Kick-off: unattended cotton candy kiosk

Our dealers place vending machines in shopping centres and indoor parks. They want a kiosk that spins cotton candy on a stick while the customer watches, and sells it with no attendant. We plan to build 300 a year.

**The serving**
- Candy up to 180 mm across from 20 g of sugar, with a choice of six colours and two toppings.
- It is made on the dealers' stock paper stick, 6 x 350 mm. The load on the stick is 0.1 kg.
- A serving takes two minutes at most, and one fill gives 300 servings.
- Staff call once a day and work from the front only. Between visits the kiosk rinses its own hot sugar parts.
- Orders go through the dealers' 21.5 inch touchscreen computer, picture 476 x 268 mm. Money goes through standard MDB coin, note and card units.

**The site**
- Indoors, in a bay 1.6 m wide, 0.9 m deep and 2,450 mm high, with a lit sign that reads across a concourse.
- With its sign taken off, it passes a goods door 0.9 m wide and 2.1 m high.
- 380 kg at most, without sugar and water.
- 230 V, 2,200 W at most.

**Safety**
- A customer's hand must never reach hot or moving parts, even if the software fails.
- Anything power-driven within a customer's reach may push with 100 N at most.
- Overheating must be stopped even with the controller dead.
- It must not tip at 10 degrees with everything open.
- Locked, it withstands a 500 N pull at the free edge of a service door.

**Ourselves**
We are a small builder of sheet-metal vending machines. There is no money for hard tooling on any piece over 250 mm long, and two fitters build each machine by hand.

**Design reasoning**

**1. What one serving asks for**

300 servings of 20 g need 6 kg of sugar. The cases that size the machine are:
- the arm stretched out with 0.1 kg on the stick
- a powered door closing on a hand
- a 500 N pull at a door's edge, beside one lock point
- a hot head with a dead controller

**2. Everything the stick visits lies in one plane**

The spinning head, shaping blade, topping outlets, stick guide and hand-over point all lie at y 305. Three parallel joints and a turning spindle therefore reach them all.
- A six-axis arm would carry two axes with nothing to do.
- A gantry would need 760 mm of travel, from the head at x 228 to the served candy at x 988, with its guides in drifting floss. Sealed rotary joints are easier to keep clean.

The links measure 220, 140 and 130 mm. That gives 490 mm to the socket's mouth and 797 mm to the stick's tip.

**3. Torque at each joint**

I estimate 1.2 kg for the upper link with the elbow drive, 0.9 kg for the forearm with the wrist drive, and 0.5 kg for the hand. Stretched level:
- Shoulder: 9.81 x (1.2 x 0.18 + 0.9 x 0.34 + 0.5 x 0.41 + 0.1 x 0.70) = 7.8 N m, against 8 rated and 14 peak.
- Elbow: 9.81 x (0.9 x 0.12 + 0.5 x 0.19 + 0.1 x 0.48) = 2.5 N m, against 4 rated.
- Wrist: 9.81 x (0.5 x 0.05 + 0.1 x 0.34) = 0.6 N m, against 1.5 rated.

Each joint has a geared stepper with an absolute encoder and a brake. The shoulder's brake holds 1 x 20 = 20 N m through its gearbox. Two ball bearings carry each shaft. The drives hang behind the links and the spindle sits ahead of them, so their moments on the shoulder's and elbow's bearings partly cancel. The links are 8 mm aluminium 6061, and 14 N m stresses the upper one below 10 MPa.

**4. Heat without brushes**

A heater inside the turning cup would need some 6.5 A through brushes, beside sugar and rinse water. Instead, a fixed 1,500 W induction plate heats a 430 stainless disc, 4 mm above it, that is screwed under the aluminium cup. Cup and lid weigh about 0.29 kg, so warming them by 180 K takes at least 0.29 x 0.9 x 180 / 1.5 = 31 s.

The cup is 100 mm across and turns at 3,600 rpm, a rim speed of 18.8 m/s. Sugar leaves by 24 slots, 4 x 0.3 mm. The head is rated at 0.3 N m and its motor gives 0.4, through a 1:1 belt that leaves the shaft free to be hollow.

One infrared eye stops the generator at 240 °C. A second, separate one opens the contactor at 250 °C and latches.

**5. Sugar comes from below**

A pipe from above would stand in the stick's way, so sugar rises through the hollow shaft. Six bins stand low on the right, where staff can reach them. Each feeds a rotor whose pockets hold 0.7 g. At one pocket a second, 20 g takes 29 s. An ejector on a 4 kPa blower draws the sugar from the funnel and blows it to the head.

Rinse water has its own jacket round the sugar tube, so the tube stays dry.

**6. Two panes between hand and arm**

With a single door, a hand in the pickup bay could reach the arm, whose shoulder is only 80 mm behind the partition. So there are two sliding polycarbonate panes. The inner one has a 10 mm slot and shuts over the stick: the candy waits in the bay and the arm stays behind.

Each pane's lock is fed through the other lock's contact, so software cannot open one while the other is open. The pickup lock also removes torque from the arm and head.

A door motor's 1 N m on a 12.7 mm pitch radius gives 79 N, and the current limit cuts this to 62 N. The moving pane weighs about 1.16 kg, so a closing edge pushes with 62 + 11 = 73 N.

**7. A welded shell with two front doors**

A bolted profile frame would still need cladding, so the steel skins carry the load themselves, with box tube where the chamber and roof need it. Like corners lie diagonally opposite, so one rolled side piece, turned over, serves both sides.

One full-width door would swing 1,340 mm into the concourse. Two doors split that at x 778. A bar on the left door lies behind the right one, so one three-point lock holds both. The lock stands about 60 mm in from the door's edge, so a 500 N pull there puts 500 x 550 / 491 = 560 N on the cam. At 33.5 mm the bending stress is 560 x 33.5 / 124 = 151 MPa, in S355.

The front castors stand far forward on their bars, against tipping with the doors open.

**8. Sticks in, failures out**

A grooved roller drops one stick at a time from a magazine of about 370. A curved chute stands it upright for the socket. A steel claw strips unsold sticks into a lift-out tray.

**9. Power and cables**

While spinning, the low-voltage loads come to about 510 W. The total is 1,500 + 510 / 0.88 = 2,080 W. The stop button, both door switches and the heat limiter lie in series with the contactor's coil.

The three cables of the elbow, wrist and spindle loop outside the arm to plugs on the chamber's back wall, so each can be changed from the front.

**How the pieces are made at 300 a year**
- Cabinet, linings, doors: DC01 sheet, laser cut and bent, mostly welded, powder coated. No piece needs its own press tool.
- Uprights and beams: sawn S235 tube.
- Sugar funnel, sugar tube and basin: stainless 304. The basin's rim is spun and its hoops are rolled.
- Joint housings and shafts: bearing seats bored or turned in one chucking, so that they run true. Links are milled from flat bar.
- Bins: blow moulded, 2,400 a year. At about 224 mm long they stay inside the tooling limit.
- Drive covers: moulded ABS with 0.5 degree draft.
- Topper and awning: vacuum formed over one-sided tools with 3 degree draft.
- Letters, figures and frames: routed acrylic, tapped from behind so that no screw shows.
- Bought: motors, gearboxes, bearings, belts, locks, pumps, payment units, screen, castors.

**Order of assembly**
1. Weld and coat the carcass; fit castors, fans, pumps and the electrical box.
2. Build the head on the bench and lower it onto its rubber mounts; then fit deck and basin.
3. Fit funnel, dosers, stick feed and the partition with its inner door; set the bins in.
4. Build the arm from the shoulder out. The spindle motor covers the wrist's screws, so it goes in after them.
5. Dress both doors on the bench and hang them open, left first.
6. Bolt on the sign's post, then the sign.

In service, bins lift 13 mm and come forward. Tanks, waste tray and dosers also come out at the front.

**Check against the brief**
- Colours and toppings: met, six and two.
- Candy of 180 mm: met at hand-over, with 23 mm over the bay's floor. Whether floss brushes the sill on the way is to be tested.
- Load of 0.1 kg: not yet shown. The shoulder has almost no margin over its continuous rating at full stretch, 7.8 of 8 N m, on estimated masses and without acceleration. Before release, the links must be weighed and the torque of the working cycle worked out.
- Two minutes: to be tested. Dosing takes 29 s and a cold start at least 31 s.
- 300 servings: met in total for sugar, 390 (7.8 kg), and for sticks, about 370. A single colour runs out after 65; the dealers have yet to say whether that suits their sales. Whether 10 l of water and a 5 l waste tank last as long must be worked out.
- Front service: met for the daily call. The mains plug with its fuse, the fans' screws, and the screws that hold the sign to its post, are reached from behind. Can the dealers accept rolling the kiosk out of its bay for these three jobs?
- Self-rinsing: to be tested.
- Screen and MDB units: met. The door's opening of 480 x 270 mm shows the whole 476 x 268 mm picture, and the coin, note and card units are all MDB.
- Bay: met in plan, 1,442 wide over the right-hand star, 802 deep from awning to mains inlet. The height stays open: 2,446 leaves only 4 mm for levelling the castors and for building tolerances, so the left-hand star must be set lower. The sign itself reaches 2,433.
- Lit sign: fitted; legibility to be tested.
- Goods door: met, 802 deep and under 1,860 high with the sign and its post unbolted.
- 380 kg: open, as about 369 kg dry is an estimate only 3% under; to be weighed before release.
- 230 V, 2,200 W: open, as 2,080 W is only 5% under on estimated loads; to be measured, and the induction generator turned down if it is over.
- Hands kept out: not yet met, as both solenoids switched at the same instant, while both contacts are still closed, can release both panes. Before release, a changeover relay must feed one solenoid or the other, never both; to be tested.
- 100 N: met for a steady push, 73 N; the peak on impact to be tested.
- Overheating: separate limiter fitted; trip to be tested.
- 10 degrees: to be tested.
- 500 N: met by the cam; the frame behind its keeper, the bought lock's hold on its core, and the door between the lock points, to be tested.
- Tooling limit: met for pressings, mouldings and the basin rim, which is spun on a simple turned form, but not yet for the extruded pane rails and glass clamps, which may need dies. Before release, the rails and clamps must be found as stock sections, or else milled and folded.
- Two fitters: bench groups allow for it; to be tested on the first build.

None of the changes needed before release is in the model yet: it still lacks the changeover relay, and still has the extruded pane rails and glass clamps and the high left-hand star.

One risk remains. With a stick in the socket, no arm joint can run its whole range alone inside the chamber, so the controller must move them together. What a wrong move would damage is to be tested.

design.py (build123d, millimetres) builds the pieces and their assembly, and ends with product, the parts list, where each made piece names the folder of its shop programs. Its other words: bodies: what moves as one, the first standing still; joins: how the copies of a body hold; joints: a tree, each at 0 in the pose drawn; stops: copies that meet at the end of a range; loops: pins that close a linkage; couples: gears, screws, belts and cables; cables: drawn only; order: each copy with the way it comes from, and how far; show: about six seconds of the product at work; slings: cloth or cord fast to two bodies; bends: pressed aside as the other moves; yearly: how many are made in a year; spec: the ratings, loads, sizes and flows of such a product; drives: what moves each axis; tools: tool points with their payload. Part 1 of 6:

FILE: design.py
"""Cotton candy vending robot. x runs to the right, y rearward from the door skins, z up from the floor."""
import math
from collections import namedtuple
from functools import cache

from build123d import *


UP, DOWN, LEFT, RIGHT, FORE, AFT = (0, 0, 1), (0, 0, -1), (-1, 0, 0), (1, 0, 0), (0, -1, 0), (0, 1, 0)
FULL = 999  # a corner rounded as far as its two sides allow

# Stock and standard holes
SKIN, LINING, THIN, PLATE = 1.9, 1.52, 1.21, 6.35  # sheet gauges
STOUT, HEAVY = 3.04, 4.76
BEND_R = {STOUT: 3.2, SKIN: 2.5, LINING: 1.6, THIN: 1.3}
PITCH = {2.5: 0.45, 3: 0.5, 4: 0.7, 5: 0.8, 6: 1, 8: 1.25}
CLEAR = {2.5: 2.9, 3: 3.4, 4: 4.5, 5: 5.5, 6: 6.6, 8: 9}
CLINCH_D = {4: 5.4, 5: 6.4}
STANDOFF_D = {3: 4.2, 4: 7.1}
PILOT_D, TAPPING_CLEAR, CABLE_HOLE, LEAD_PORT = 3.3, 4.8, 24, 12
TIGHT, PIN_TIGHT = 0.01, 0.02  # interference of a bearing ring, and of a dowel pin, a bush or an outer ring in steel
FOAM, WAVE_T, TAKE_UP = 1.5, 0.5, 3  # free thickness of a foam seal over its gap; a wave washer, flat; how far a belt's slots let it be set each way
POINT = 0.3  # height of a drill's point, in diameters
EDGE_BREAK = 0.5  # cut sheet edges that a hand meets are broken so far before coating

# Cabinet
WIDTH, DEPTH, BOTTOM, TOP = 1340, 690, 80, 1700
BIG_R, SMALL_R, SEAM_LAND = 100, 50, 40  # like corners lie diagonally opposite
DOOR_DEPTH, BODY_Y, DOOR_SEAM, DOOR_GAP = 77, 82, 778, 3
IN_FRONT, IN_REAR = BODY_Y + SKIN, DEPTH - SKIN
TUBE_W, TUBE_H, TUBE_WALL, TUBE_R = 20, 40, 2, 3
UPRIGHT_Z, BEAM_Y, CROSS_RAIL_Z, SIDE_RAIL_Z = (190, 1590), (200.9, 668.1), (385, 900), (350, 1300)
BAR_W, BAR_T, BAR_X, BAR_Y, BASE_T = 100, 12, (SMALL_R, WIDTH - BIG_R), (135, 385, 635), HEAVY  # the bars reach the sides' corners, and are welded round their ends
BASE_Z = BOTTOM + SKIN + BAR_T + BASE_T  # top of the base plate
CASTOR_X, CASTOR_Y, CASTOR_HOLES = (180, 1110), -14, 58  # well forward on their bars, so that it stands at 10 degrees with both doors open
FAN_AT, FAN_HOLES, INLET_AT = [(200, 1420), (1100, 1420)], 105, (805, 221)
POST_PAD, RISER_AT, ARM_PORT, SENSOR_PORT = (90, 10), (670, 640), (790, 770), (760, 681)
VENT_AT, INSECT_SCREEN = [(230, 250), (1100, 250)], (180, 120, 2)
SERVICE_X, SERVICE_Z, APRON_X, APRON_Z = 50, (110, 1675), 882, 385  # openings in the front frame
HAUNCH_R = (30, 70)  # the lower opening's bottom corners, left and right: the cabinet's weight passes them on its way to the front castors

# Chambers
LINING_X, WALL_X, PICKUP_X, BACK_Y = 25, 880, 1290, 535
DECK_Z, PICKUP_Z, PICKUP_FLOOR = 580, 690, 676
PIT_Z, ROOF_Z, DECK_EDGE, DECK_FOOT, FLANGE = 440, 1130, 410, 480, 25
SIDE_PANE, SIDE_FRAME = (117, 630, 493, 1060), (86, 592, 531, 1092)  # y, z, y, z
SIDE_PANE_T = 2
WORK_Y = 305  # the plane that the stick moves in
WALL_FOOT, WALL_TOP, ROOF_GAP = 415, 1670, 16
HOOD, HOOD_DEPTH = (40, 140, 320, 470), 34
STEP_X, STEP_TOP = 742, 703
BLADE_AT, BLADE_SLOPE, BLADE_L, BLADE_W, BLADE_T = (362, 1104), -25, 160, 36, 4
BLADE_FIX = [(0, 0), (22, 0)]
MULLION_X, RIB_X, RIB_Y = 849, (643, 820), (88, 555)  # a post, a beam and two ribs carry the chamber's roof
SILL_SCREW_Y, SILL_SCREW_Z, SILL_SLOT, MULLION_SCREW = (124, 277, 430), 710, 8, (853, 757)
CLAW_FOOT, CLAW_TIP, CLAW_POINT, CLAW_FLANGE = (40, 86), (172, 98), 25, 22  # along and over the deck's slope: the arm strips an unsold stick on this claw
WASTE_TRAY, WASTE_TRAY_H = (514, 126, 872, 316), 60  # and drops it in this tray

# Service doors
HINGE_X, HINGE_Y, HINGE_Z, HINGE_PIN, DOOR_SWING = 10, 62, (230, 1540), 6, 100
HINGE_RELIEF, STAY_W, STAY_T, STAY_FOLD, STAY_TAIL = 8, 16, 1.5, 68, 8  # a webbing stay ends each door's swing, so many degrees short of its hinge brackets
DOOR_GASKET, SEAM_SEAL_Y, CATCH = 5, (58, 70), (14, 1550)  # the catch is a bar that lies behind the right door all along the seam
PLUG_D, PLUG_WELDS = 8, [(0, -22), (0, 28)]  # the hinge backings are plug welded above and below their brackets
BACKING, STAY_X, STRAP_X, SWITCH_Z, LOCK_PLAY = (28, 80), 230, 150, 402, 1  # stays and earth straps are measured from the hinge
WINDOW, WINDOW_R, PICKUP = (66, 592, 712, 1112), 32, (860, 695, 1248, 1115)  # x, z, x, z
FRAME_W, FRAME_T, HALO_T, HALO_INSET = 33, 15, 4, 4
BAFFLE_Z, BAFFLE_LIP, BAFFLE_PORT, SEAL_H = (550, 1150), 17, (48, 30), 6  # baffles close the left door's hollow below and above the chamber
LIFT_STOP, LIFT_PLAY = (32, 50, 72, BODY_Y), 2  # it lies over the lower baffle, so that the left door lifts off its pins only when it stands open
THROAT, THROAT_HEAD_Z, THROAT_HEAD_Y = (800, 668, 1300, 1122), 1100, 17  # it lines the right door's hollow round the pickup opening
WINDOW_LEAD, PICKUP_LEAD = (36, 1067), (954, 665)  # holes behind the light strips
GLASS_T, GLASS_LAP, GASKET_T, CLAMP_L, CLAMP_OUT = 6, 8, 2, 400, 26
DISPLAY, BEZEL, BEZEL_R = (79, 1287, 559, 1557), (45, 1255, 593, 1590), 30
SCREEN_LAP, SCREEN_T, VESA = 15, 45, 100  # the VESA 100 pattern on the back of the screen
SPEAKER_AT, GRILLE_D, NAMEPLATE = (186, 1624), 3.5, (607, 1588, 751, 1692)
NOTES_AT, READER_AT, LOCK_AT = (684, 1504), (679, 1364), (839, 544)
LOCK_BASE, LOCK_H, FLAP_T, FLAP_LEAN = 14, 32, 1.5, 20
COIN_PANEL, COIN_PANEL_R, COIN_AT, COIN_CUP = (897, 130, 1283, 590), 62, (1159, 481), (1109, 150, 1211, 205)
CHANGER_AT, CAM_Y, CAM_T = (1160, 315), 42, HEAVY  # coins fall from the acceptor into the hopper, which pays change into the cup
CAM_R, CAM_REACH, CRANK_R, CRANK_ANGLES = 20, 40, 14, (135, -45)  # a three-point lock: the cam's quarter turn also throws a rod 20 up and one 20 down
ROD_W, ROD_EYE, ROD_PIN, ROD_Y = 10, 13, 5.5, CAM_Y + CAM_T + 0.1
ROD_X, ROD_JOG_Z, BOLT_X, BOLT_GUIDE_Z, BOLT_KEEPER_Z = (792.5, 855), ((1570, 1630), (300, 180)), 812, 1670, 1680  # the rods pass the throat and the switch
AWNING_X, AWNING_Z, AWNING_R, AWNING_SKIRT, AWNING_WALL, BATTEN_Z = (100, 674), 1095, 96, 10, 2.5, 1149
FORM_DRAFT, TRIM_GAP = 3, 0.1  # a trimmed rim stops short of what it faces
FRAME_THREAD, FIGURE_THREAD, CLOUD_THREAD, LETTER_THREAD, STAR_THREAD, PILLAR_THREAD = 9.5, 9.5, 9.5, 9.5, 10.5, 13  # depths

# Lit ornaments: corners as (x, z, radius); inside corners are rounded for the cutter
FIGURE_T, CLOUD_T, CLOUD_STAND = 15, 15, 25
SIGN_STAND, LED_T, LED_INSET, LEAD_HOLE = 5, 1.5, 3, 8  # each stands on spacers, with an LED sheet on its back that lights its face and throws its halo
SMALL_CANDY = [(169, 174, 3), (169, 111, 8), (188, 111, 8), (188, 173, 3), (232, 174, FULL), (277, 203, FULL), (277, 253, FULL), (261, 265, 3), (273, 288, FULL),
               (264, 311, FULL), (246, 319, 3), (249, 360, FULL), (222, 398, FULL), (187, 399, 3), (195, 424, FULL), (170, 439, FULL), (143, 430, 3), (155, 420, 3),
               (129, 410, FULL), (136, 392, 3), (108, 376, FULL), (109, 346, FULL), (116, 333, 3), (88, 317, FULL), (84, 286, FULL), (90, 269, 3), (62, 258, FULL),
               (63, 204, FULL), (120, 173, FULL)]
LARGE_CANDY = [(593, 152, 3), (593, 94, 8), (612, 94, 8), (612, 142, 3), (662, 139, FULL), (700, 180, FULL), (702, 225, FULL), (692, 243, 3), (702, 272, FULL),
               (696, 303, FULL), (680, 318, 3), (689, 350, FULL), (672, 385, FULL), (617, 423, 12), (644, 445, FULL), (626, 468, FULL), (588, 466, FULL),
               (570, 442, FULL), (569, 419, 3), (541, 424, FULL), (526, 403, FULL), (528, 388, 3), (494, 379, FULL), (484, 325, FULL), (489, 297, FULL), (501, 283, 3),
               (477, 262, FULL), (478, 207, FULL), (503, 186, FULL), (522, 184, 3), (526, 155, FULL), (568, 140, FULL)]
BEAR_X = 365
BEAR_HALF = [(9, 238, 8), (9, 328, 3), (30, 333, FULL), (43, 355, 3), (80, 365, FULL), (98, 402, FULL), (82, 440, FULL), (55, 446, 3), (66, 468, FULL), (60, 490, 6),
             (73, 515, FULL), (51, 534, FULL), (23, 515, 3)]
BEAR = [*((BEAR_X + x, z, r) for x, z, r in BEAR_HALF), (BEAR_X, 522, FULL), *((BEAR_X - x, z, r) for x, z, r in BEAR_HALF[::-1])]
FIGURE_FIX = {"small": [(175, 220), (175, 360)], "bear": [(BEAR_X, 365), (BEAR_X, 480)], "large": [(595, 200), (595, 370)]}
RAINBOW = [(884, 1250), (920, 1530, FULL), (768, 1736, 3), (845, 1762, FULL), (888, 1837, 3), (930, 1828, FULL), (966, 1858, 3), (1065, 1826, FULL), (1147, 1855, 3),
           (1305, 1560, FULL), (1307, 1170), (1100, 1170)]
SMALL_CLOUD = [(840, 1127, 41, 3), (925, 1197, 98, 3), (1072, 1172, 92, 3), (1170, 1150, 52, 3), (1264, 1140, 77, 3), (1182, 1206, 79, 3), (1082, 1234, 133, 3),
               (925, 1197, 98, 3)]  # lobes: x, z, radius, blend to the next
RAINBOW_FIX, CLOUD_FIX = [(930, 1400), (1230, 1400), (900, 1660), (1170, 1660)], [(900, 1220), (1210, 1170), (1130, 1310)]
FIGURE_LEADS, RAINBOW_LEAD = [(175, 290), (BEAR_X, 420), (595, 285)], (980, 1660)

# Topper
TOPPER = [(228, 1979, 197, 75), (660, 2000, 230, 30), (1017, 2093, 217, 25), (668, 2263, 170, 45), (412, 2222, 105, 22)]
TOPPER_Y, TOPPER_DEPTH, TOPPER_EDGE, TOPPER_WALL, LETTER_T = -40, 122, 30, 3, 15
GLYPHS = {  # outline, counter, two screws, hole for the leads
    "C": ([(78, -13, 8), (16, -14, 4), (12, -42, 10), (-14, -36, FULL), (-14, 38, FULL), (14, 48, 10), (19, 15, 4), (76, 16, 8), (74, 65, FULL), (33, 104, FULL),
           (-37, 102, FULL), (-79, 50, FULL), (-79, -48, FULL), (-27, -103, FULL), (40, -102, FULL), (80, -60, FULL)], None, [(20, 72), (24, -68)], (-48, 0)),
    "O": ([(57, -32, FULL), (57, 32, FULL), (24, 77, FULL), (-24, 77, FULL), (-57, 32, FULL), (-57, -32, FULL), (-24, -77, FULL), (24, -77, FULL)],
          [(-5, -18, 4), (5, -18, 4), (5, 16, 4), (-5, 16, 4)], [(-30, 0), (30, 0)], (0, 46)),
    "T": ([(-33, -77, 10), (41, -77, 10), (23, 26, 4), (59, 28, 10), (60, 78, 10), (-60, 76, 10), (-59, 28, 10), (-22, 26, 4)], None, [(0, 52), (3, -50)], (0, 0)),
    "N": ([(-75, -101, 14), (-17, -101, 8), (-19, -34, 3), (22, -101, 10), (81, -101, 14), (76, 103, 14), (18, 103, 8), (18, 28, 3), (-26, 101, 14), (-80, 101, 14)],
          None, [(-48, 50), (48, -20)], (0, 0)),
    "A": ([(-82, -102, 16), (82, -102, 16), (27, 100, 14), (-38, 104, 10)], [(-13, -50, 6), (1, -50, 6), (-3, 29, 5), (-15, 29, 5)], [(-36, 10), (24, 20)], (-6, 66)),
    "D": ([(-79, -100, 18), (-10, -96, FULL), (82, -55, FULL), (80, 45, FULL), (15, 101, FULL), (-81, 101, 18)],
          [(-34, -38, 8), (19, -30, FULL), (19, 32, FULL), (-36, 38, 6)], [(-58, 0), (50, 0)], (-10, 68)),
    "Y": ([(-27, -92, 14), (36, -92, 14), (37, -38, 6), (72, -20, FULL), (73, 91, 12), (13, 94, 6), (10, 22, FULL), (-12, 22, FULL), (-15, 94, 6), (-74, 92, 12),
           (-72, -5, FULL), (-27, -42, 6)], None, [(-42, 55), (42, 55)], (-10, 0))}
SMALL_LETTER, TOPPER_HOLE = 0.75, (230, 1928)  # a small hole in the mouth of the large C
LETTERS = [("C", SMALL_LETTER, 438, 2112), ("O", 1, 564, 2119), ("T", 1, 688, 2119), ("T", 1, 820, 2124), ("O", 1, 952, 2125), ("N", SMALL_LETTER, 1080, 2121),
           ("C", 1, 222, 1920), ("A", 1, 391, 1927), ("N", 1, 554, 1925), ("D", 1, 727, 1928), ("Y", 1, 879, 1941)]
PILLAR_D, PILLAR_AT = 20, [(130, 2020), (668, 2340), (1165, 2070), (520, 1900)]
STALK_Y, STALK_T, STALK_W, STALK_LEGS, STALK_TURN, STALK_TANG, STALK_PORT = 30, HEAVY, 28, (52, 130), -26, 60, 15
STALKS = [(222, 2176, 128, 95), (1190, 1957, -8, 118)]  # x, z, angle of the stalk, angle of the star's tip
STAR_R, STAR_VALLEY, STAR_T = 116, 50, 15
POST_W, POST_D, POST_TOP, POST_BOLTS = 270, 96, 2150, (200, 44)
POST_Y = TOPPER_Y + TOPPER_DEPTH + SKIN

# Sliding doors, alike for the pickup and the inner opening
SLIDE_W, SLIDE_H, SLIDE_T, SLIDE_Z, SLIDE_TRAVEL = 420, 505, 4, 5.5, 420
RAIL_W, RAIL_H, RAIL_GROOVE, RAIL_X, BUFFER_L = 22, 14, 9, 202, 10
RAIL_L, RAIL_STUD_X = SLIDE_H + SLIDE_TRAVEL + 2 * BUFFER_L + 10, RAIL_X + 15.5
IDLER_V, DOOR_CENTRES, CARRIER_V, BRIDGE_H = 445, 485, 478, 36
MOTOR_V = IDLER_V + DOOR_CENTRES
CARRIER, CARRIER_H, CARRIER_FLOOR, CARRIER_THREAD = (5, -12, 46, 12), 16.5, 5, 9.5
INNER_OPENING, SOFT_EDGE, CURTAIN_L, CURTAIN_LEAD_Y = (115, 730, 505, 1115), (400, 16, 7), 380, 48
STICK_SLOT, CHANNEL, CHANNEL_NOTCH = (10, 53), (-6, 14), (14, 17)  # the inner pane shuts over the stick; a shut pane's lower edge stands in a steel channel
GUARD_AT, GUARD, GUARD_FIX, TONGUE, TONGUE_FIX = (-105, 444), (110, 36, 20), [(-45, 0), (30, 0)], (16, 4, 14), [(-10, 0), (10, 0)]
SMALL_PULLEY, HEAD_PULLEY, BELT_W, BELT_T, BELT_PITCH, TOOTH_D = 24.3, 37.1, 9, 2, 5, 3.2  # HTD 5M, 16 and 24 teeth, over the tips
GEARMOTOR_HOLES, GEARMOTOR_SHAFT = 15.5, 6  # 37 mm gearmotor: M3 on a 31 circle

# Arm
Joint = namedtuple("Joint", "link housing bearing circle screw pilot shaft head hub_r hub_screw spigot cap stop_r sensor set_z set_screw key")
LARGE = Joint(10, 62, (20, 32, 7), 52, 5, 40, 12, 36, 14, 4, 14, 38, 36, (-30, 21), -4, 5, (4, 20, 1.8))  # 60 mm planetary gearbox face; key DIN 6885: width, length, depth in the hub
SMALL = Joint(8, 46.5, (12, 21, 5), 35, 4, 25, 8, 24, 9, 3, 10, 28, 34, (19, -19), -3, 4, (2, 16, 1))  # 42 mm planetary gearbox face
UPPER_L, FORE_L, SOCKET_L = 220, 140, 130
STOP_PIN, SET_ANGLES = 5, (0, 120)  # the key carries the torque and the set screws take out the play; the keyway runs out into the first one's hole
LINK_T, LINK_W, LINK_PAD, LINK_GAP, RECESS, SPACER_L, CAP_T = 8, 36, 52, 2, 1.5, 4, 8
SHOULDER_AT, SHOULDER_PLATE, SHOULDER_HOLES, SHOULDER_STOPS = (800, 660), (100, 84), (84, 52), (15, 275)
SHOULDER_ANGLE, ELBOW_ANGLE, WRIST_ANGLE = 220, -115, -15  # each from the link before it
SHOULDER_RANGE, ELBOW_RANGE, WRIST_RANGE = (55, 235), (-140, 140), (-120, 120)
COVER_W, COVER_L, COVER_WALL, COVER_SCREW_Z, MOULD_DRAFT = 51, 124, 2, -16, 0.5
COVER_THREAD, BLOCK_THREAD, SPINDLE_SPACER_L, SPINDLE_BORE_END = 7, 7.8, 5, 52.5
HOOD_R, HOOD_END, STICK_D, STICK_L = 23.6, 75, 6, 350
SPINDLE_H, SPINDLE_W, BLOCK_D, BLOCK_X, BLOCK_SCREWS, STEPPER_HOLES = 27, 48, 42, (40, 72), (47, 65), 23  # 28 mm stepper: M2.5 on a 23 square
STEPPER_L, ENCODER = 51, (20, 7)  # the long stack of that size, which holds 0.15 N m, and the encoder on its tail
BEARING_688, SOCKET_SLOT, SOCKET_BORE = (8, 16, 5), (5, 16), STICK_D + 0.3
COUPLING_X, HOOD_SCREW_X, SOCKET_X, SOCKET_SCREW_X, STICK_X, SLOT_X, MOUTH_X = 48, 58, 76, 82, 87, 103, 112
GRIP_X, GRIP_GROOVE = 92, (8.5, 2)  # a stick falls in as far as the O-ring, and the arm presses it home against the roof
SPINDLE_CABLE, CABLE_SLOT = (54, 16.8), (18, 7)  # far enough from the wrist's axis to pass the forearm at both stops
LEAD_POST_AT, LEAD_POST, LEAD_CLIP_Z, LEAD_D, LOOP_D = (69, SPINDLE_CABLE[1]), (8, 140), (60, 130), 4, 5  # the post carries the spindle's lead back past the drive covers
SOCKET_BOX, SOCKET_PITCH, PLUG = (60, 50, 30), 18, (15, 36)  # the arm's three cables plug in on the back wall
STEP_Y = WORK_Y + SPINDLE_H + 3 * LINK_GAP + 2 * LINK_T + LARGE.link

# Basin and spinning head
HEAD_AT, RIM_D, RIM_TOP_D, RIM_H, BASIN_D = (228, WORK_Y), 320, 296, 20, 250
BASIN_Z, AIR_RING_D, AIR_RING_H, AIR_GAP_D, RIM_SCREW_R, DRAIN_R = 470, 180, 75, 132, 139, 107
HEAD_RAIL_X, HEAD_RAIL, HEAD_RAIL_Z, MOUNT_Y, MOUNT_H, FOOT_T = 62, (30, 8), 413, 48, 15, HEAVY
HEAD_CENTRES, HEAD_MOTOR_HOLES, BEARING_6004 = 170, 47.14, (20, 42, 12)  # 57 mm motor face
HOUSING_D, HOUSING_H, HOUSING_SCREW_R, HEATER_Z, HEATER_TOP, SHAFT_TOP = 70, 70, 29, 78, 97, 101
HEATER_RING, HEATER_POST_R, HEATER_POST, HEATER_EAR = (70, 96), 55, 80, 4  # it lifts off over the shaft's flange once the cup is off
CUP_D, CUP_H, CUP_FLOOR, CUP_SCREW_R, RIM_BOLTS, RIM_BOLT_R, LID_T, OUTLET = 100, 22, 6, 26, 24, 46, 4, (4, 0.3)
CUP_Z, TUBE_STRAP_X = SHAFT_TOP + THIN, 38
LID_TOP = CUP_Z + CUP_H + LID_T
LID_VENTS, VENT_D, HOUSING_THREAD, SLINGER_T, RIM_BEND, RIM_FOOT = 6, 8, 13, 7, 4, 0.8
HEAD_SLEEVE_L = HOUSING_H - 4 - 2 * BEARING_6004[2]
HEAD_SPRING, HEAD_FLOAT = (35, 41, 2), 0.5  # a wave spring holds the outer rings apart with 100 N, and the upper one floats under its lip
HEAD_SPACER_L = HEAD_SLEEVE_L - HEAD_SPRING[2]
COLLAR_H, HEAD_EARTH = 10, (-64, 16)
MIST_AT, EYE_R, EYE_ANGLES, DISC_SCREWS = (0, -57), 43, (150, 30), 12  # two infrared eyes look up at the fan disc: a thermometer, and a limiter of its own
TUBE_BUSH, NOSE_H = (14.1, 16, 10), 5  # the bush centres and seals the jacket in the shaft's nose, which stands above the melt
TUBE_END, TUBE_TOP, TUBE_WALL_T, JACKET_D, JACKET_END, JACKET_RING_H = -82, 119, 1, 14, -60, 3  # rinse water rises in a jacket round the sugar tube, which stays dry
SPRAY_D, SPRAY_Z, STUB_D, STUB_Z, STUB_Y, TEE_L, TEE_BRANCH = 1.5, 114.6, 6, -52, (5.6, 30), 34, 20

# Sugar and topping feed
SUGAR_X, SUGAR_Y, SUGAR_Z, BIN_PITCH, TOPPING_X = 1086, 200, 380, 66, 724
DOSER, ROTOR_D, ROTOR_Z, POCKET_D, DOSER_SCREW_X, ROTOR_SET_Z = (58, 44, 46), 22, 20, 14, 22.5, 9  # a pocket holds 0.7 g: 17 g in 25 s, 40 g in 58 s
BIN, BIN_HOPPER, BIN_WALL, BIN_SPOUT, BIN_NECK, BIN_NECK_H = (60, 170, 200), 70, 1.5, 28, 46, 14  # 1.3 kg each; shut by its gate, a bin lifts out to be filled or emptied
BIN_FOOT, BIN_FOOT_R, BIN_SLIT, BIN_GATE_Z = (-22, -44, 22, 22), 3, (33.8, 1.6), 2.4
BIN_GATE_W, BIN_GATE_HOLE, BIN_GATE_TRAVEL, BIN_GRIP = 32, 24, 28, (40, 26)
ROTOR_BORE_END, POCKET_DEPTH, SPOUT_DEPTH, DOSER_SINK = 23, 6.5, 10, 10
SHELF_X, SHELF_Y, HOSE_PORT = 856, (150, 325), (230, 135)
SHELF_LIP, SHELF_RIB_X = 18, (SHELF_X + 14, WIDTH - SKIN - TUBE_W - 2)  # both long edges are folded to carry the full bins, and stop short of the leg and the side rail
RACK_BACK = BIN[1] / 2 + 13
RACK_H, FUNNEL_W, FUNNEL_DEPTH, FUNNEL_STAND = 200, 18, 245, 4  # its slopes stand at 55 degrees
FUNNEL_FLOOR, FUNNEL_LIP, FUNNEL_EAR, FUNNEL_OUTLET = 16, 8, 48, 14  # the outlet takes nearly all of its floor
FUNNEL_TOP = THIN - LINING - FUNNEL_STAND
FEED_D, FEED_FLAT, FEED_L, FEED_SPIGOT, HOSE_D, HOSE_BORE, UNION_L = 25, 9, 60, 18, 10, 8, 34
JET_D, JET_Z, MIXER_D, MIXER_Z = 3.2, -13, 5, (-2, 19)  # an ejector: 0.6 l/s at 75 m/s wins back 1.6 kPa, the line takes 1.1, so the funnel is under suction

# Stick feed
FEED_X, FEEDER_Y, ROLLER_AT, ROLLER_D, ROLLER_MOTOR = 560, (294, 664), (544, 1528), 40, (-40, -75)
GUIDE_D, GUIDE_H, GUIDE_CONE, THROAT_D, GUIDE_FIX, BUSH_D, BUSH_T, GROOVE = 30, 50, 16, 7.5, [(-26, 0), (26, 0)], 60, 4, (6.6, 6.2)
GROOVE_RELIEF, STRIPPER = (3, 0.8), [(10.3, 17.8), (14.5, 14.7), (17, 17), (27, 25.67)]  # a second stick rides over the groove's eased trailing edge, and the brush lifts it off
MAGAZINE_W, MAGAZINE_H, MAGAZINE_END, MAGAZINE_WALL = 130, 135, 8, 3  # 370 sticks
GATE_W, GATE_SILL, GATE_FIX = 96, 58, [(-56, 100), (56, 100)]  # the magazine is loaded through its front
CHUTE_W, CHUTE_Y, CHUTE_Z, CHUTE_KNEE = 26, 299.5, ROOF_Z + LINING + 1, 1410
RAMP_R, RAMP_ANGLES = 360, (84, 28)  # a stick lands behind its middle and tips forward; this curve stands it up against the front wall, with its tail under the roller

# Electrical box and services
BOX_AT, BOX, BOX_STAND, BOX_PORTS, PORT_Z = (470, 300), (380, 300, 160), 12, (90, 200, 270, 335), 115
BOARD_AT, BOARD, BOARD_T, BOARD_HOLES, BOARD_STAND = (195, 85), (170, 120), 1.6, (53, 110), 8
BOARD_PLUGS = {"24 V": (-68, -44), "water": (-56, -44), "air": (-46, -44), "mist": (-36, -44), "sugar": (0, -44), "bus": (38, -44), "display": (52, -44), "heater": (67, -44),
               "left door": (-63, 44), "12 V": (-44, 44), "deck": (0, 44), "right door": (44, 44), "stop": (67, 47), "inner lock": (59, -6), "pickup lock": (74, -6)}
TRAY, TRAY_H, TRAY_WALL, FUSE_SLOT = (62, 92, 362, 492), 30, 2, (62, 12)


# Sketches

def closed(edges):
    face = Face(Wire(edges))
    return face if face.normal_at().Z > 0 else -face


def outline(corners):
    """A face through corners (x, y) or (x, y, radius)."""
    count, spots = len(corners), [Vector(c[0], c[1]) for c in corners]
    sides = [spots[(k + 1) % count] - spots[k] for k in range(count)]
    halves = [math.radians(sides[k - 1].get_angle(sides[k])) / 2 for k in range(count)]
    wanted = [(c[2] if len(c) > 2 else 0) * math.tan(h) for c, h in zip(corners, halves)]
    room = lambda side, other: max(sides[side].length - wanted[other], sides[side].length / 2)
    cuts = [min(wanted[k], room(k - 1, k - 1), room(k, (k + 1) % count)) for k in range(count)]
    edges = []
    for k, spot in enumerate(spots):
        before, after = sides[k - 1].normalized(), sides[k].normalized()
        leave, arrive = spot + after * cuts[k], spots[(k + 1) % count] - after * cuts[(k + 1) % count]
        if cuts[k] > 1e-6:
            edges.append(Edge.make_tangent_arc(spot - before * cuts[k], before, leave))
        if (arrive - leave).length > 1e-6:
            edges.append(Edge.make_line(leave, arrive))
    return closed(edges)


def panel(x0, y0, x1, y1, r=0, grow=0):
    return outline([(x0 - grow, y0 - grow, r), (x1 + grow, y0 - grow, r), (x1 + grow, y1 + grow, r), (x0 - grow, y1 + grow, r)])


def pad(w, h, r=0, x=0, y=0):
    return panel(x - w / 2, y - h / 2, x + w / 2, y + h / 2, r)


def disc(d, x=0, y=0):
    return Face(Wire.make_circle(d / 2, Plane((x, y, 0))))


def lobes(circles, inset=0):
    """A cloud: circles (x, y, radius, blend to the next), counter-clockwise."""
    touch, edges = [], []
    for (x, y, r, blend), (u, v, s, _) in zip(circles, circles[1:] + circles[:1]):
        a, b = Vector(x, y), Vector(u, v)
        span, way = (b - a).length, (b - a).normalized()
        along = (span ** 2 + (r + blend) ** 2 - (s + blend) ** 2) / (2 * span)
        centre = a + way * along + Vector(way.Y, -way.X) * math.sqrt((r + blend) ** 2 - along ** 2)
        touch.append([c + (centre - c).normalized() * (radius - inset) for c, radius in ((a, r), (b, s))])
    for k, (x, y, *_) in enumerate(circles):
        start, (end, onward) = touch[k - 1][1], touch[k]
        edges += [Edge.make_tangent_arc(start, (y - start.Y, start.X - x), end), Edge.make_tangent_arc(end, (y - end.Y, end.X - x), onward)]
    return closed(edges)


def bent(points, t, radii=None):
    """The section of a bent sheet: points run along one face, the metal lies on their left."""
    spots = [Vector(*p) for p in points]
    lefts = [Vector(a.Y - b.Y, b.X - a.X).normalized() for a, b in zip(spots, spots[1:])]
    near, far = [(*points[0], 0)], [(*tuple(spots[0] + lefts[0] * t)[:2], 0)]
    for k, (a, b) in enumerate(zip(lefts, lefts[1:])):
        r, outside = radii[k] if radii else BEND_R[t], a.cross(b).Z > 0
        near.append((*points[k + 1], r + t * outside))
        far.append((*tuple(spots[k + 1] + (a + b) * (t / (1 + a.dot(b))))[:2], r + t * (not outside)))
    return outline([*near, points[-1], tuple(spots[-1] + lefts[-1] * t)[:2], *far[::-1]])


# Places

def front(y=0):
    """Drawn as the customer sees it, in x and z; thickness comes toward the customer."""
    return Plane((0, y, 0), RIGHT, FORE)


def level(z=0):
    return Plane.XY.offset(z)


def across(x=0):
    """Drawn in y and z; thickness goes to the right."""
    return Plane.YZ.offset(x)


FLIP = Rot(180, 0, 0)
ALONG_X = Rot(0, 90, 0)


def on(base, points, z=0, flip=False):
    """Places at these points of a plane or place; flipped ones face the other way."""
    base = base.location if isinstance(base, Plane) else base
    return [base * Pos(p[0], p[1], z) * (FLIP if flip else Location()) for p in points]


def grid(w, h, x=0, y=0):
    return [(x + i * w / 2, y + k * h / 2) for i in (-1, 1) for k in (-1, 1)]


def ring(r, count, start=0):
    return [polar(r, start + 360 * k / count) for k in range(count)]


def polar(r, angle):
    return r * math.cos(math.radians(angle)), r * math.sin(math.radians(angle))


def middle(box):
    return (box[0] + box[2]) / 2, (box[1] + box[3]) / 2


def letter_fixings(glyph, size=1):
    return [(x * size, z * size) for x, z in GLYPHS[glyph][2]]


def ears(place, length):
    """The two screws through the lugs of a bought unit."""
    return on(place, [(-length / 2 - 7, 0), (length / 2 + 7, 0)], 2)


# Features, for use inside BuildPart

def boss(sketch, amount, plane=Plane.XY, taper=0):
    extrude(plane * sketch, amount, dir=plane.z_dir, taper=taper)


def pocket(sketches, amount, plane=Plane.XY):
    extrude([plane * s for s in (sketches if isinstance(sketches, list) else [sketches])], amount, dir=plane.z_dir, mode=Mode.SUBTRACT)


def turned(profile, plane=Plane.XY, mode=Mode.ADD):
    """Revolves corners (r, z) about the plane's normal."""
    revolve(Plane(plane.origin, plane.x_dir, -plane.y_dir) * outline(profile), Axis(plane.origin, plane.z_dir), mode=mode)


def holes(places, d, depth=6, start=0):
    """Plain holes down from each place."""
    with Locations(*[p * Pos(0, 0, -start) for p in places]):
        Cylinder(d / 2, depth, align=(Align.CENTER, Align.CENTER, Align.MAX), mode=Mode.SUBTRACT)


def tapped(places, d, depth):
    """Blind tapped holes, with the tap drill's run-out and point."""
    core, floor = (d - PITCH[d]) / 2, depth + 2 * PITCH[d]
    for place in places:
        turned([(0, 0), (d / 2, 0), (d / 2, -depth), (core, -depth), (core, -floor), (0, -floor - 2 * core * POINT)], Plane(place), Mode.SUBTRACT)


def flange(plane, a, b, height, t):
    """Folds a flange from the sheet's edge a to b (the sheet lies on its left); a negative height folds it down."""
    way = Vector(b[0] - a[0], b[1] - a[1])
    out, reach = Vector(way.Y, -way.X).normalized(), BEND_R[t] + t
    section = bent([(-1, 0), (reach, 0), (reach, height)] if height > 0 else [(-1, 0), (reach - t, 0), (reach - t, t + height)], t)
    boss(section, -way.length, Plane(plane.location * Plane((*a, 0), out, -way.normalized()).location))


def pan(plane, x0, y0, x1, y1, t, left=0, right=0, near=0, far=0, short=2):
    """A sheet of these outer sizes with flanges of these heights; they stop short of each other."""
    reach = BEND_R[t] + t
    x0, x1, y0, y1 = x0 + reach * bool(left), x1 - reach * bool(right), y0 + reach * bool(near), y1 - reach * bool(far)
    boss(panel(x0, y0, x1, y1), t, plane)
    u0, u1, v0, v1 = x0 + short * bool(left), x1 - short * bool(right), y0 + short * bool(near), y1 - short * bool(far)
    for height, a, b in ((near, (u0, y0), (u1, y0)), (right, (x1, v0), (x1, v1)), (far, (u1, y1), (u0, y1)), (left, (x0, v1), (x0, v0))):
        if height:
            flange(plane, a, b, height, t)


def belt_slot(d, x=0, y=0):
    """A slot along y, by which a belt is tightened."""
    return pad(d, d + 2 * TAKE_UP, FULL, x, y)


def vents(x, y, length, count, pitch=12, width=6):
    return [pad(length, width, FULL, x, y + (k - (count - 1) / 2) * pitch) for k in range(count)]


# Where the units sit

TURNED_OVER = Pos(WIDTH, 0, TOP + BOTTOM) * Rot(0, 180, 0)
FACE, INSIDE = front(0).location, front(SKIN).location  # the two faces of the door skins
CASTORS = on(level(BOTTOM), [(x, y + CASTOR_Y) for x in CASTOR_X for y in BAR_Y[::2]])
UPRIGHTS = on(level(UPRIGHT_Z[0]), grid(WIDTH - 2 * SKIN - TUBE_W, IN_REAR - IN_FRONT - TUBE_H, WIDTH / 2, (IN_FRONT + IN_REAR) / 2))
FANS, INLET = on(front(IN_REAR), FAN_AT), on(front(DEPTH), [INLET_AT], flip=True)[0]
HINGES = [*(Pos(HINGE_X, HINGE_Y, z) for z in HINGE_Z), *(Pos(WIDTH - HINGE_X, HINGE_Y, z) for z in HINGE_Z)]
HANDS = [Location()] * 2 + [Pos(0, 0, PLATE) * Rot(0, 180, 0)] * 2  # flat hinge pieces are turned over for the right door
WASHER_T = 1.6
BACKINGS = on(front(IN_FRONT + PLATE), [(x, z) for x in (SERVICE_X - BACKING[0] / 2 - 0.1, WIDTH - SERVICE_X + BACKING[0] / 2 + 0.1) for z in HINGE_Z])
DOOR_SWITCHES = on(front(BODY_Y), [(DOOR_SEAM + x, SWITCH_Z) for x in (-42, 42)])
SWITCH_MAGNETS = [Plane((DOOR_SEAM + side[0] * (DOOR_GAP / 2 + SKIN), 50, SWITCH_Z), UP, side).location for side in (LEFT, RIGHT)]
LAMP = on(level(ROOF_Z), [(560, 160)], flip=True)[0]
CAMERA, HYGROMETER = on(front(BACK_Y), [(780, 1060), (620, 1060)])
CANDY_SENSOR = on(level(ROOF_Z), [(1120, WORK_Y)], flip=True)[0]
STICK_SENSOR = on(level(ROOF_Z), [(FEED_X + 60, WORK_Y)], flip=True)[0] * Rot(0, 0, 90)  # in the stick's plane: the arm shows it each stick that it has loaded or dropped
ARM_SOCKETS = on(front(BACK_Y), [ARM_PORT])[0] * Rot(0, 0, 90)
WATER_PUMP, AIR_PUMP, ATOMISER, FILL_PUMP = on(level(BASE_Z), [(125, 530), (260, 530), (390, 540), (412, 462)])
BLOWER = Pos(1170, 490, BASE_Z)
SUGAR_PLUGS, DECK_PLUGS = Pos(885, 500, BASE_Z) * Rot(0, 0, 90), Pos(780, 590, ROOF_Z + LINING)
DOOR_PLUGS = on(INSIDE, [(200, 1210), (1060, 1660)], flip=True)
TANKS = on(level(BASE_Z + TRAY_WALL), [(140, 295), (290, 250)])
SHAPER = front(WORK_Y + BLADE_T / 2).location * Pos(*BLADE_AT) * Rot(0, 0, BLADE_SLOPE)
GUIDE = Pos(FEED_X, WORK_Y, ROOF_Z)
MULLION = Pos(MULLION_X, IN_FRONT + TUBE_H / 2, PIT_Z)
MULLION_HOLE = MULLION.inverse() * on(front(IN_FRONT), [MULLION_SCREW])[0]
BAFFLES = [Pos(0, 0, z) for z in BAFFLE_Z]
DECK_SLOPE = Vector(DECK_EDGE - DECK_FOOT, 0, DECK_Z - PIT_Z - LINING)
CLAW = Plane((DECK_FOOT, WORK_Y - SKIN / 2, PIT_Z + LINING), DECK_SLOPE, AFT).location  # x up the slope, y away from it

GLASS_EDGE = (WINDOW[0] - GLASS_LAP, WINDOW[1] - GLASS_LAP, WINDOW[2] + GLASS_LAP, WINDOW[3] + GLASS_LAP)
GLASS_CLAMPS = [place * Rot(0, 0, turn) for place, turn in zip(on(INSIDE, [(GLASS_EDGE[2], middle(WINDOW)[1]), (middle(WINDOW)[0], GLASS_EDGE[3]),
                (GLASS_EDGE[0], middle(WINDOW)[1]), (middle(WINDOW)[0], GLASS_EDGE[1])], flip=True), (0, -90, 180, 90))]
CLAMP_HOLES = [(CLAMP_OUT - 7, -CLAMP_L / 2 + 50), (CLAMP_OUT - 7, CLAMP_L / 2 - 50)]
SCREEN_STRAPS = on(INSIDE, grid(VESA, 0, *middle(DISPLAY))[::2], flip=True)
SCREEN = on(INSIDE, [middle(DISPLAY)], flip=True)[0]
STRAP_HALF = (DISPLAY[3] - DISPLAY[1]) / 2 + SCREEN_LAP + 1
STRAP_HOLES = [(0, -STRAP_HALF - 17), (0, STRAP_HALF + 17)]
CHANGER = on(INSIDE, [CHANGER_AT], flip=True)[0]
WINDOW_FIX = grid(520, WINDOW[3] - WINDOW[1] + FRAME_W, *middle(WINDOW))
PICKUP_FIX = grid(310, PICKUP[3] - PICKUP[1] + FRAME_W, *middle(PICKUP))
BEZEL_FIX, PANEL_FIX = grid(440, 317, *middle(BEZEL)), grid(330, 400, *middle(COIN_PANEL))
BATTEN_FIX = [(x, BATTEN_Z + 22) for x in (AWNING_X[0] + 20, sum(AWNING_X) / 2, AWNING_X[1] - 20)]
NAMEPLATE_FIX = grid(124, 84, *middle(NAMEPLATE))
NOTES_FIX, READER_FIX, LOCK_FIX, COIN_FIX = grid(108, 134), grid(56, 80), [(0, -34), (0, 34)], grid(50, 112)
NOTES, READER, LOCK = on(FACE, [NOTES_AT, READER_AT, LOCK_AT])
COIN_ACCEPTOR = FACE * Pos(*COIN_AT, FRAME_T)
UNLOCKED = Rot(0, 0, 90)  # the doors are hung with the cam aside and the rods drawn in
CRANK_FIX = [polar(CRANK_R, angle) for angle in CRANK_ANGLES]
CRANKS = on(LOCK * UNLOCKED, CRANK_FIX, -CAM_Y - CAM_T, True)
BOLT_GUIDES, BOLT_KEEPERS = ([Pos(0, 0, z), Pos(0, 0, TOP + BOTTOM - z - HEAVY)] for z in (BOLT_GUIDE_Z, BOLT_KEEPER_Z))

SIGN = front(TOPPER_Y).location
LETTER_PLACES = on(SIGN, [(x, z) for _, _, x, z in LETTERS], SIGN_STAND)
FIGURES, CLOUDS = FACE * Pos(0, 0, SIGN_STAND), FACE * Pos(0, 0, CLOUD_STAND)
FIGURE_SCREWS = [p for pair in FIGURE_FIX.values() for p in pair]
LETTER_FIX = [(x + u, z + v) for glyph, size, x, z in LETTERS for u, v in letter_fixings(glyph, size)]
STALK_PLACES = [front(STALK_Y + STALK_T).location * Pos(x, z) * Rot(0, 0, angle) for x, z, angle, _ in STALKS]
STAR_AT = (STALK_LEGS[0] + polar(STALK_LEGS[1], STALK_TURN)[0], polar(STALK_LEGS[1], STALK_TURN)[1])
STAR_PLACES = [place * Pos(*STAR_AT, STALK_T) * Rot(0, 0, tip - angle) for place, (*_, angle, tip) in zip(STALK_PLACES, STALKS)]
POST_FIX, POST_CABLE = grid(190, 230, WIDTH / 2, 1990), (WIDTH / 2, 1990)
POST_FOOT_Y = POST_Y + POST_D / 2 + 4

SLIDES = [Plane((middle(PICKUP)[0], SKIN, PICKUP[1] - 15), LEFT, AFT).location,  # pickup door, then inner door
          Plane((WALL_X, middle(INNER_OPENING)[0], INNER_OPENING[1] - 15), FORE, LEFT).location]
RAILS = [Location(), Pos(0, SLIDE_H + SLIDE_TRAVEL + 10) * Rot(0, 0, 180)]
RAIL_STUDS = [5, IDLER_V, SLIDE_H + SLIDE_TRAVEL + 10 - IDLER_V, MOTOR_V]
BRIDGES = [Pos(0, IDLER_V), Pos(0, MOTOR_V) * Rot(0, 0, 180)]
BRIDGE_PORT = (60, 28)
LIMIT_PORTS, GUARD_PORT = [(BRIDGE_PORT[0], v) for v in (IDLER_V + BRIDGE_PORT[1], MOTOR_V - BRIDGE_PORT[1])], (-BRIDGE_PORT[0], IDLER_V + BRIDGE_PORT[1])
CARRIER_FIX, CARRIER_MAGNET = [(22, -6), (40, -6)], (31, 4)
CARRIER_TEETH = [(SMALL_PULLEY / 2 - 0.4, (k - 1.5) * BELT_PITCH) for k in range(4)]  # four of the belt's teeth lie in these
GEARMOTOR_FIX = [(-GEARMOTOR_HOLES, 0), (GEARMOTOR_HOLES, 0)]
CURTAINS = on(SLIDES[0], [(side * (RAIL_X + 5), CURTAIN_L / 2 + 20) for side in (1, -1)], RAIL_H)
DOOR_MOTORS = [s * Pos(0, MOTOR_V, BRIDGE_H + SKIN) * FLIP for s in SLIDES]
GUARD_LOCKS = [s * Pos(*GUARD_AT, BRIDGE_H) for s in SLIDES]
TONGUES = [s * Pos(GUARD_AT[0], CARRIER_V, SLIDE_Z + SLIDE_T) for s in SLIDES]
SLOT_AT = middle(INNER_OPENING)[0] - WORK_Y  # across the inner pane
INNER_EDGE_L = SOFT_EDGE[0] / 2 - SLOT_AT - STICK_SLOT[0] / 2
INNER_EDGES = on(SLIDES[1], [(SLOT_AT + side * (STICK_SLOT[0] + INNER_EDGE_L) / 2, 0) for side in (-1, 1)], SLIDE_Z)

SHOULDER = front(STEP_Y - LARGE.link).location * Pos(*SHOULDER_AT)
UPPER = SHOULDER * Rot(0, 0, SHOULDER_ANGLE) * Pos(0, 0, LINK_GAP)
ELBOW = UPPER * Pos(UPPER_L, 0, LINK_T)
FOREARM = ELBOW * Rot(0, 0, ELBOW_ANGLE) * Pos(0, 0, LINK_GAP)
WRIST = FOREARM * Pos(FORE_L, 0, LINK_T)
HAND = WRIST * Rot(0, 0, WRIST_ANGLE) * Pos(0, 0, LINK_GAP)

SPINDLE = HAND * Pos(0, 0, SPINDLE_H) * ALONG_X  # z along the stick, x toward the spindle plate
SMALL_JOINTS = [ELBOW, WRIST]
SHOULDER_SHAFT, *SMALL_SHAFTS = [link * Pos(0, 0, -LINK_GAP) for link in (UPPER, FOREARM, HAND)]


def seats(joint):
    """Where the two bearings of a joint stand, and the gearbox's face."""
    first = -joint.link - joint.bearing[2]
    second = first - SPACER_L - joint.bearing[2]
    return first, second, second - 2.5


def counterbore(screw):
    return 1.5 * screw + 1.5


def hub_holes(joint):
    return ring(joint.hub_r, 3, 60)


def gearbox_holes(joint):
    return ring(joint.circle / 2, 4, 45)


HEAD = Pos(*HEAD_AT, HEAD_RAIL_Z + MOUNT_H + FOOT_T)
HEAD_MOTOR = HEAD * Pos(0, HEAD_CENTRES) * FLIP
MOUNT_FIX = grid(2 * HEAD_RAIL_X, 2 * MOUNT_Y)
RIM_FIX, HOUSING_FIX, HEATER_FIX, CUP_FIX = ring(RIM_SCREW_R, 6, 30), ring(HOUSING_SCREW_R, 4, 45), ring(HEATER_POST_R, 3, 90), ring(CUP_SCREW_R, 4, 45)
LID_VENT_AT, LID_FIX, DISC_FIX, EYE_AT = ring(17, LID_VENTS), ring(RIM_BOLT_R, RIM_BOLTS), ring(RIM_BOLT_R, DISC_SCREWS, 15), [polar(EYE_R, a) for a in EYE_ANGLES]
NOSE_Z = CUP_Z + CUP_FLOOR + NOSE_H
TUBE_STRAP_FIX = [(-TUBE_STRAP_X, 0), (TUBE_STRAP_X, 0)]
HEAD_PULLEYS = [HEAD * FLIP, HEAD_MOTOR]
STUB = Plane((0, 0, STUB_Z), RIGHT, AFT).location  # z outward from the jacket, y downward
FLUSH_TEE = HEAD * STUB * Pos(0, 0, STUB_Y[1])
DRAIN = Pos(HEAD_AT[0], HEAD_AT[1] - DRAIN_R, HEAD_RAIL_Z)

SUGAR, TOPPING = Pos(SUGAR_X, SUGAR_Y, SUGAR_Z), Pos(TOPPING_X, WORK_Y, ROOF_Z + LINING)
DOSERS = [base * Pos((k - (count - 1) / 2) * BIN_PITCH, 0) for base, count in ((SUGAR, 6), (TOPPING, 2)) for k in range(count)]
DOSER_AXIS = Plane((0, DOSER[1] / 2, ROTOR_Z), RIGHT, FORE).location
DOSER_FIX = [(-DOSER_SCREW_X, 0), (DOSER_SCREW_X, 0)]
BINS = [d * Pos(0, 0, DOSER[2]) for d in DOSERS]
BIN_GATES = [b * Pos(0, 0, BIN_GATE_Z - LINING / 2) for b in BINS]
BIN_GATE_STOP = (0, BIN_FOOT[3] + BIN_GATE_TRAVEL + 2.8)  # the head of this screw meets the bin when the gate is shut
FUNNEL_HALF = 2.5 * BIN_PITCH + 9
FUNNEL_FIX = [(side * (FUNNEL_HALF + FUNNEL_EAR - 11), 0) for side in (-1, 1)]
FUNNEL_RELIEFS = [(side * (2.5 * BIN_PITCH + DOSER_SCREW_X), 0) for side in (-1, 1)]  # under the tips of the two outer doser screws
FEED_TUBE = SUGAR * Pos(0, 0, FUNNEL_TOP - FUNNEL_DEPTH - FEED_FLAT) * Rot(0, -90, 0)  # x points up, z along the air's way
UNIONS = [FEED_TUBE * Pos(0, 0, FEED_L / 2), FEED_TUBE * FLIP * Pos(0, 0, FEED_L / 2), HEAD * Pos(0, 0, TUBE_END) * FLIP]


def rack_holes(count):
    return grid(count * BIN_PITCH - 30, 2 * (RACK_BACK + 14))[1::2]


FEEDER_FRAMES = [Pos(ROLLER_AT[0], FEEDER_Y[0], ROOF_Z + LINING), Pos(ROLLER_AT[0], FEEDER_Y[1], ROOF_Z + LINING) * Rot(0, 0, 180)]
FEEDER_FEET, MAGAZINE_FIX, BUSH_FIX = [(-45, -13), (45, -13)], [(-35, 45), (35, 45)], [(-24.5, 0), (24.5, 0)]
CHUTE_FIX = [(FEED_X + CHUTE_W, z) for z in (1200, 1400)]
ROLLER = front(FEEDER_Y[0]).location * Pos(*ROLLER_AT)  # z toward the front, from the front frame's inner face
ROLLER_ENDS = [ROLLER, front(FEEDER_Y[1]).location * Pos(*ROLLER_AT) * Rot(0, 180, 0)]
ROLLER_L, MAGAZINE_L = FEEDER_Y[1] - FEEDER_Y[0] - 2, FEEDER_Y[1] - FEEDER_Y[0] - 2 * MAGAZINE_END
MAGAZINE_SIDES = [end * Pos(0, 0, -ROLLER_L / 2 - 1) for end in ROLLER_ENDS]
GROOVE_ANGLES, ROLLER_SET_Z, PIN_DEPTH = (90, 210, 330), (-13, 11 - ROLLER_L), 24.5
ROLLER_DRIVE, ROLLER_BELT = ROLLER * Pos(*ROLLER_MOTOR), Rot(0, 0, math.degrees(math.atan2(ROLLER_MOTOR[0], -ROLLER_MOTOR[1])))
SMALL_PULLEYS = [*(m * Pos(0, 0, 5) for m in DOOR_MOTORS), ROLLER_DRIVE * Pos(0, 0, 10), ROLLER * Pos(0, 0, 10)]

ELECTRICS = Pos(*BOX_AT, BASE_Z - BASE_T + BOX_STAND)
BOX_FEET = grid(BOX[0] - 36, BOX[1] - 36, BOX[0] / 2, BOX[1] / 2)
SUPPLY_24, SUPPLY_12, CONTACTOR, GENERATOR, HEAD_DRIVER, *DRIVERS = [place * Rot(0, 0, 90) for place in on(
    ELECTRICS, [(36, 150), (80, 150), (335, 202), (335, 80), *((280 - 40 * k, 220) for k in range(5))], LINING)]
BOX_FRONT = ELECTRICS * front(-LINING).location
BREAKER, SERVICE_DISPLAY, STOP_BUTTON, FUSES = on(BOX_FRONT, [(80, 95), (215, 95), (325, 95), (165, 40)])
BOARD_FIX = [p for side in (-1, 1) for p in grid(*BOARD_HOLES, side * BOARD_HOLES[0])]
CONTROLLER = ELECTRICS * Pos(*BOARD_AT, BOARD_STAND)

LARGE_GROMMETS = [*on(ELECTRICS * front(BOX[1]).location, [(x, PORT_Z) for x in BOX_PORTS]), Pos(*RISER_AT, ROOF_Z)]
WALL_GROMMETS = on(front(BACK_Y + LINING), [SHOULDER_AT]) + on(across(SHELF_X), [HOSE_PORT])
CURTAIN_PORTS = [(curtain.position.X, CURTAIN_LEAD_Y) for curtain in CURTAINS]
SMALL_GROMMETS = on(front(BACK_Y + LINING), [SENSOR_PORT]) + on(level(THROAT_HEAD_Z), CURTAIN_PORTS)
DOOR_GROMMETS = on(INSIDE, [*FIGURE_LEADS, RAINBOW_LEAD]) + [p for s in SLIDES for p in on(s, [*LIMIT_PORTS, GUARD_PORT], BRIDGE_H)]

# Bought units that two screws hold: place, length between the lugs
BASE_UNITS = [(WATER_PUMP, 90), (AIR_PUMP, 80), (ATOMISER, 70), (FILL_PUMP, 50), (BLOWER, 130), (SUGAR_PLUGS, 100)]
BOX_UNITS = [(SUPPLY_24, 225), (SUPPLY_12, 159), (CONTACTOR, 70), (GENERATOR, 110), (HEAD_DRIVER, 110), *((d, 110) for d in DRIVERS)]
COVER_UNITS = [(BREAKER, 54), (SERVICE_DISPLAY, 100), (STOP_BUTTON, 40), (FUSES, 80)]
ROOF_UNITS, WALL_UNITS = [(LAMP, 300), (STICK_SENSOR, 24), (CANDY_SENSOR, 24)], [(CAMERA, 36), (HYGROMETER, 40), (ARM_SOCKETS, SOCKET_BOX[0])]


def lugs(units):
    return [screw for place, length in units for screw in ears(place, length)]


def gearbox_screws(joint, places):
    return [p for place in places for p in on(place, gearbox_holes(joint), -joint.screw - 0.3)]


def radial(place, z, r, angle=0):
    """A screw that points at the axis of this place."""
    return place * Pos(0, 0, z) * Rot(0, 0, angle) * Pos(r, 0) * ALONG_X


def set_screws(joint, shafts, length):
    return [radial(shaft, joint.set_z, joint.shaft / 2 + length, angle) for shaft in shafts for angle in SET_ANGLES]


LEFT_STUDS = [*(p for c in GLASS_CLAMPS for p in on(c, CLAMP_HOLES, -SKIN)), *(p for s in SCREEN_STRAPS for p in on(s, STRAP_HOLES, -SKIN))]
CHANGER_STUDS = [p * Pos(0, 0, -2 - SKIN) for p in ears(CHANGER, 138)]
RAIL_FIX = [(x, v) for v in (RAIL_STUDS[0], IDLER_V, MOTOR_V) for x in (-RAIL_STUD_X, RAIL_STUD_X)]
SIDE_FIX = [*((y, z) for y in (188, 414) for z in (606, 1078)), *((512, z) for z in (656, 843, 1030))]
HOOD_FIX = grid(HOOD[2] - HOOD[0] - 40, HOOD[3] - HOOD[1] - 40, *middle(HOOD))
MAGNET_STUDS = [p * Pos(0, 0, -2 - SKIN) for magnet in SWITCH_MAGNETS for p in ears(magnet, 30)]
SHELF_NUTS = [p for base, points in (*((d, DOSER_FIX) for d in DOSERS[:6]), (SUGAR, rack_holes(6))) for p in on(base, points, -LINING, True)]
ROOF_NUTS = [p for base, points in (*((d, DOSER_FIX) for d in DOSERS[6:]), (TOPPING, rack_holes(2)), (FEEDER_FRAMES[0], FEEDER_FEET)) for p in on(base, points, -LINING, True)]


def door_studs(x, aside=0):
    """The studs of a stay or strap, so far from the hinges: two in the front frame, then one in the top of each door."""
    return [*on(front(IN_FRONT), [(u, TOP - 14) for u in (HINGE_X + x + aside, WIDTH - HINGE_X - x - aside)]),
            *on(level(TOP), [(u, 56) for u in (HINGE_X + x, WIDTH - HINGE_X - x)], flip=True)]


STAY_STUDS = door_studs(STAY_X)
EARTH_STUDS = [*on(front(DEPTH), [(INLET_AT[0] + 70, INLET_AT[1]), (110, 340)]), *door_studs(STRAP_X, 24),  # then the box, its cover and the deck
               ELECTRICS * Pos(335, 278), ELECTRICS * Pos(360, 262, BOX[2] + LINING) * FLIP, Pos(70, 480, DECK_Z) * FLIP]
CLAW_SCREWS = [CLAW * Pos(x, SKIN, SKIN - CLAW_FLANGE + 7) * Rot(-90, 0, 0) for x in (CLAW_FOOT[0] + 8, CLAW_FOOT[1] - 8)]
INLET_SCREWS, SWITCH_SCREWS, JUNCTION_SCREWS = ears(INLET, 44), lugs((s, 30) for s in DOOR_SWITCHES), ears(DECK_PLUGS, 100)
TAPPING = "TAPPING 4.2x9.5"
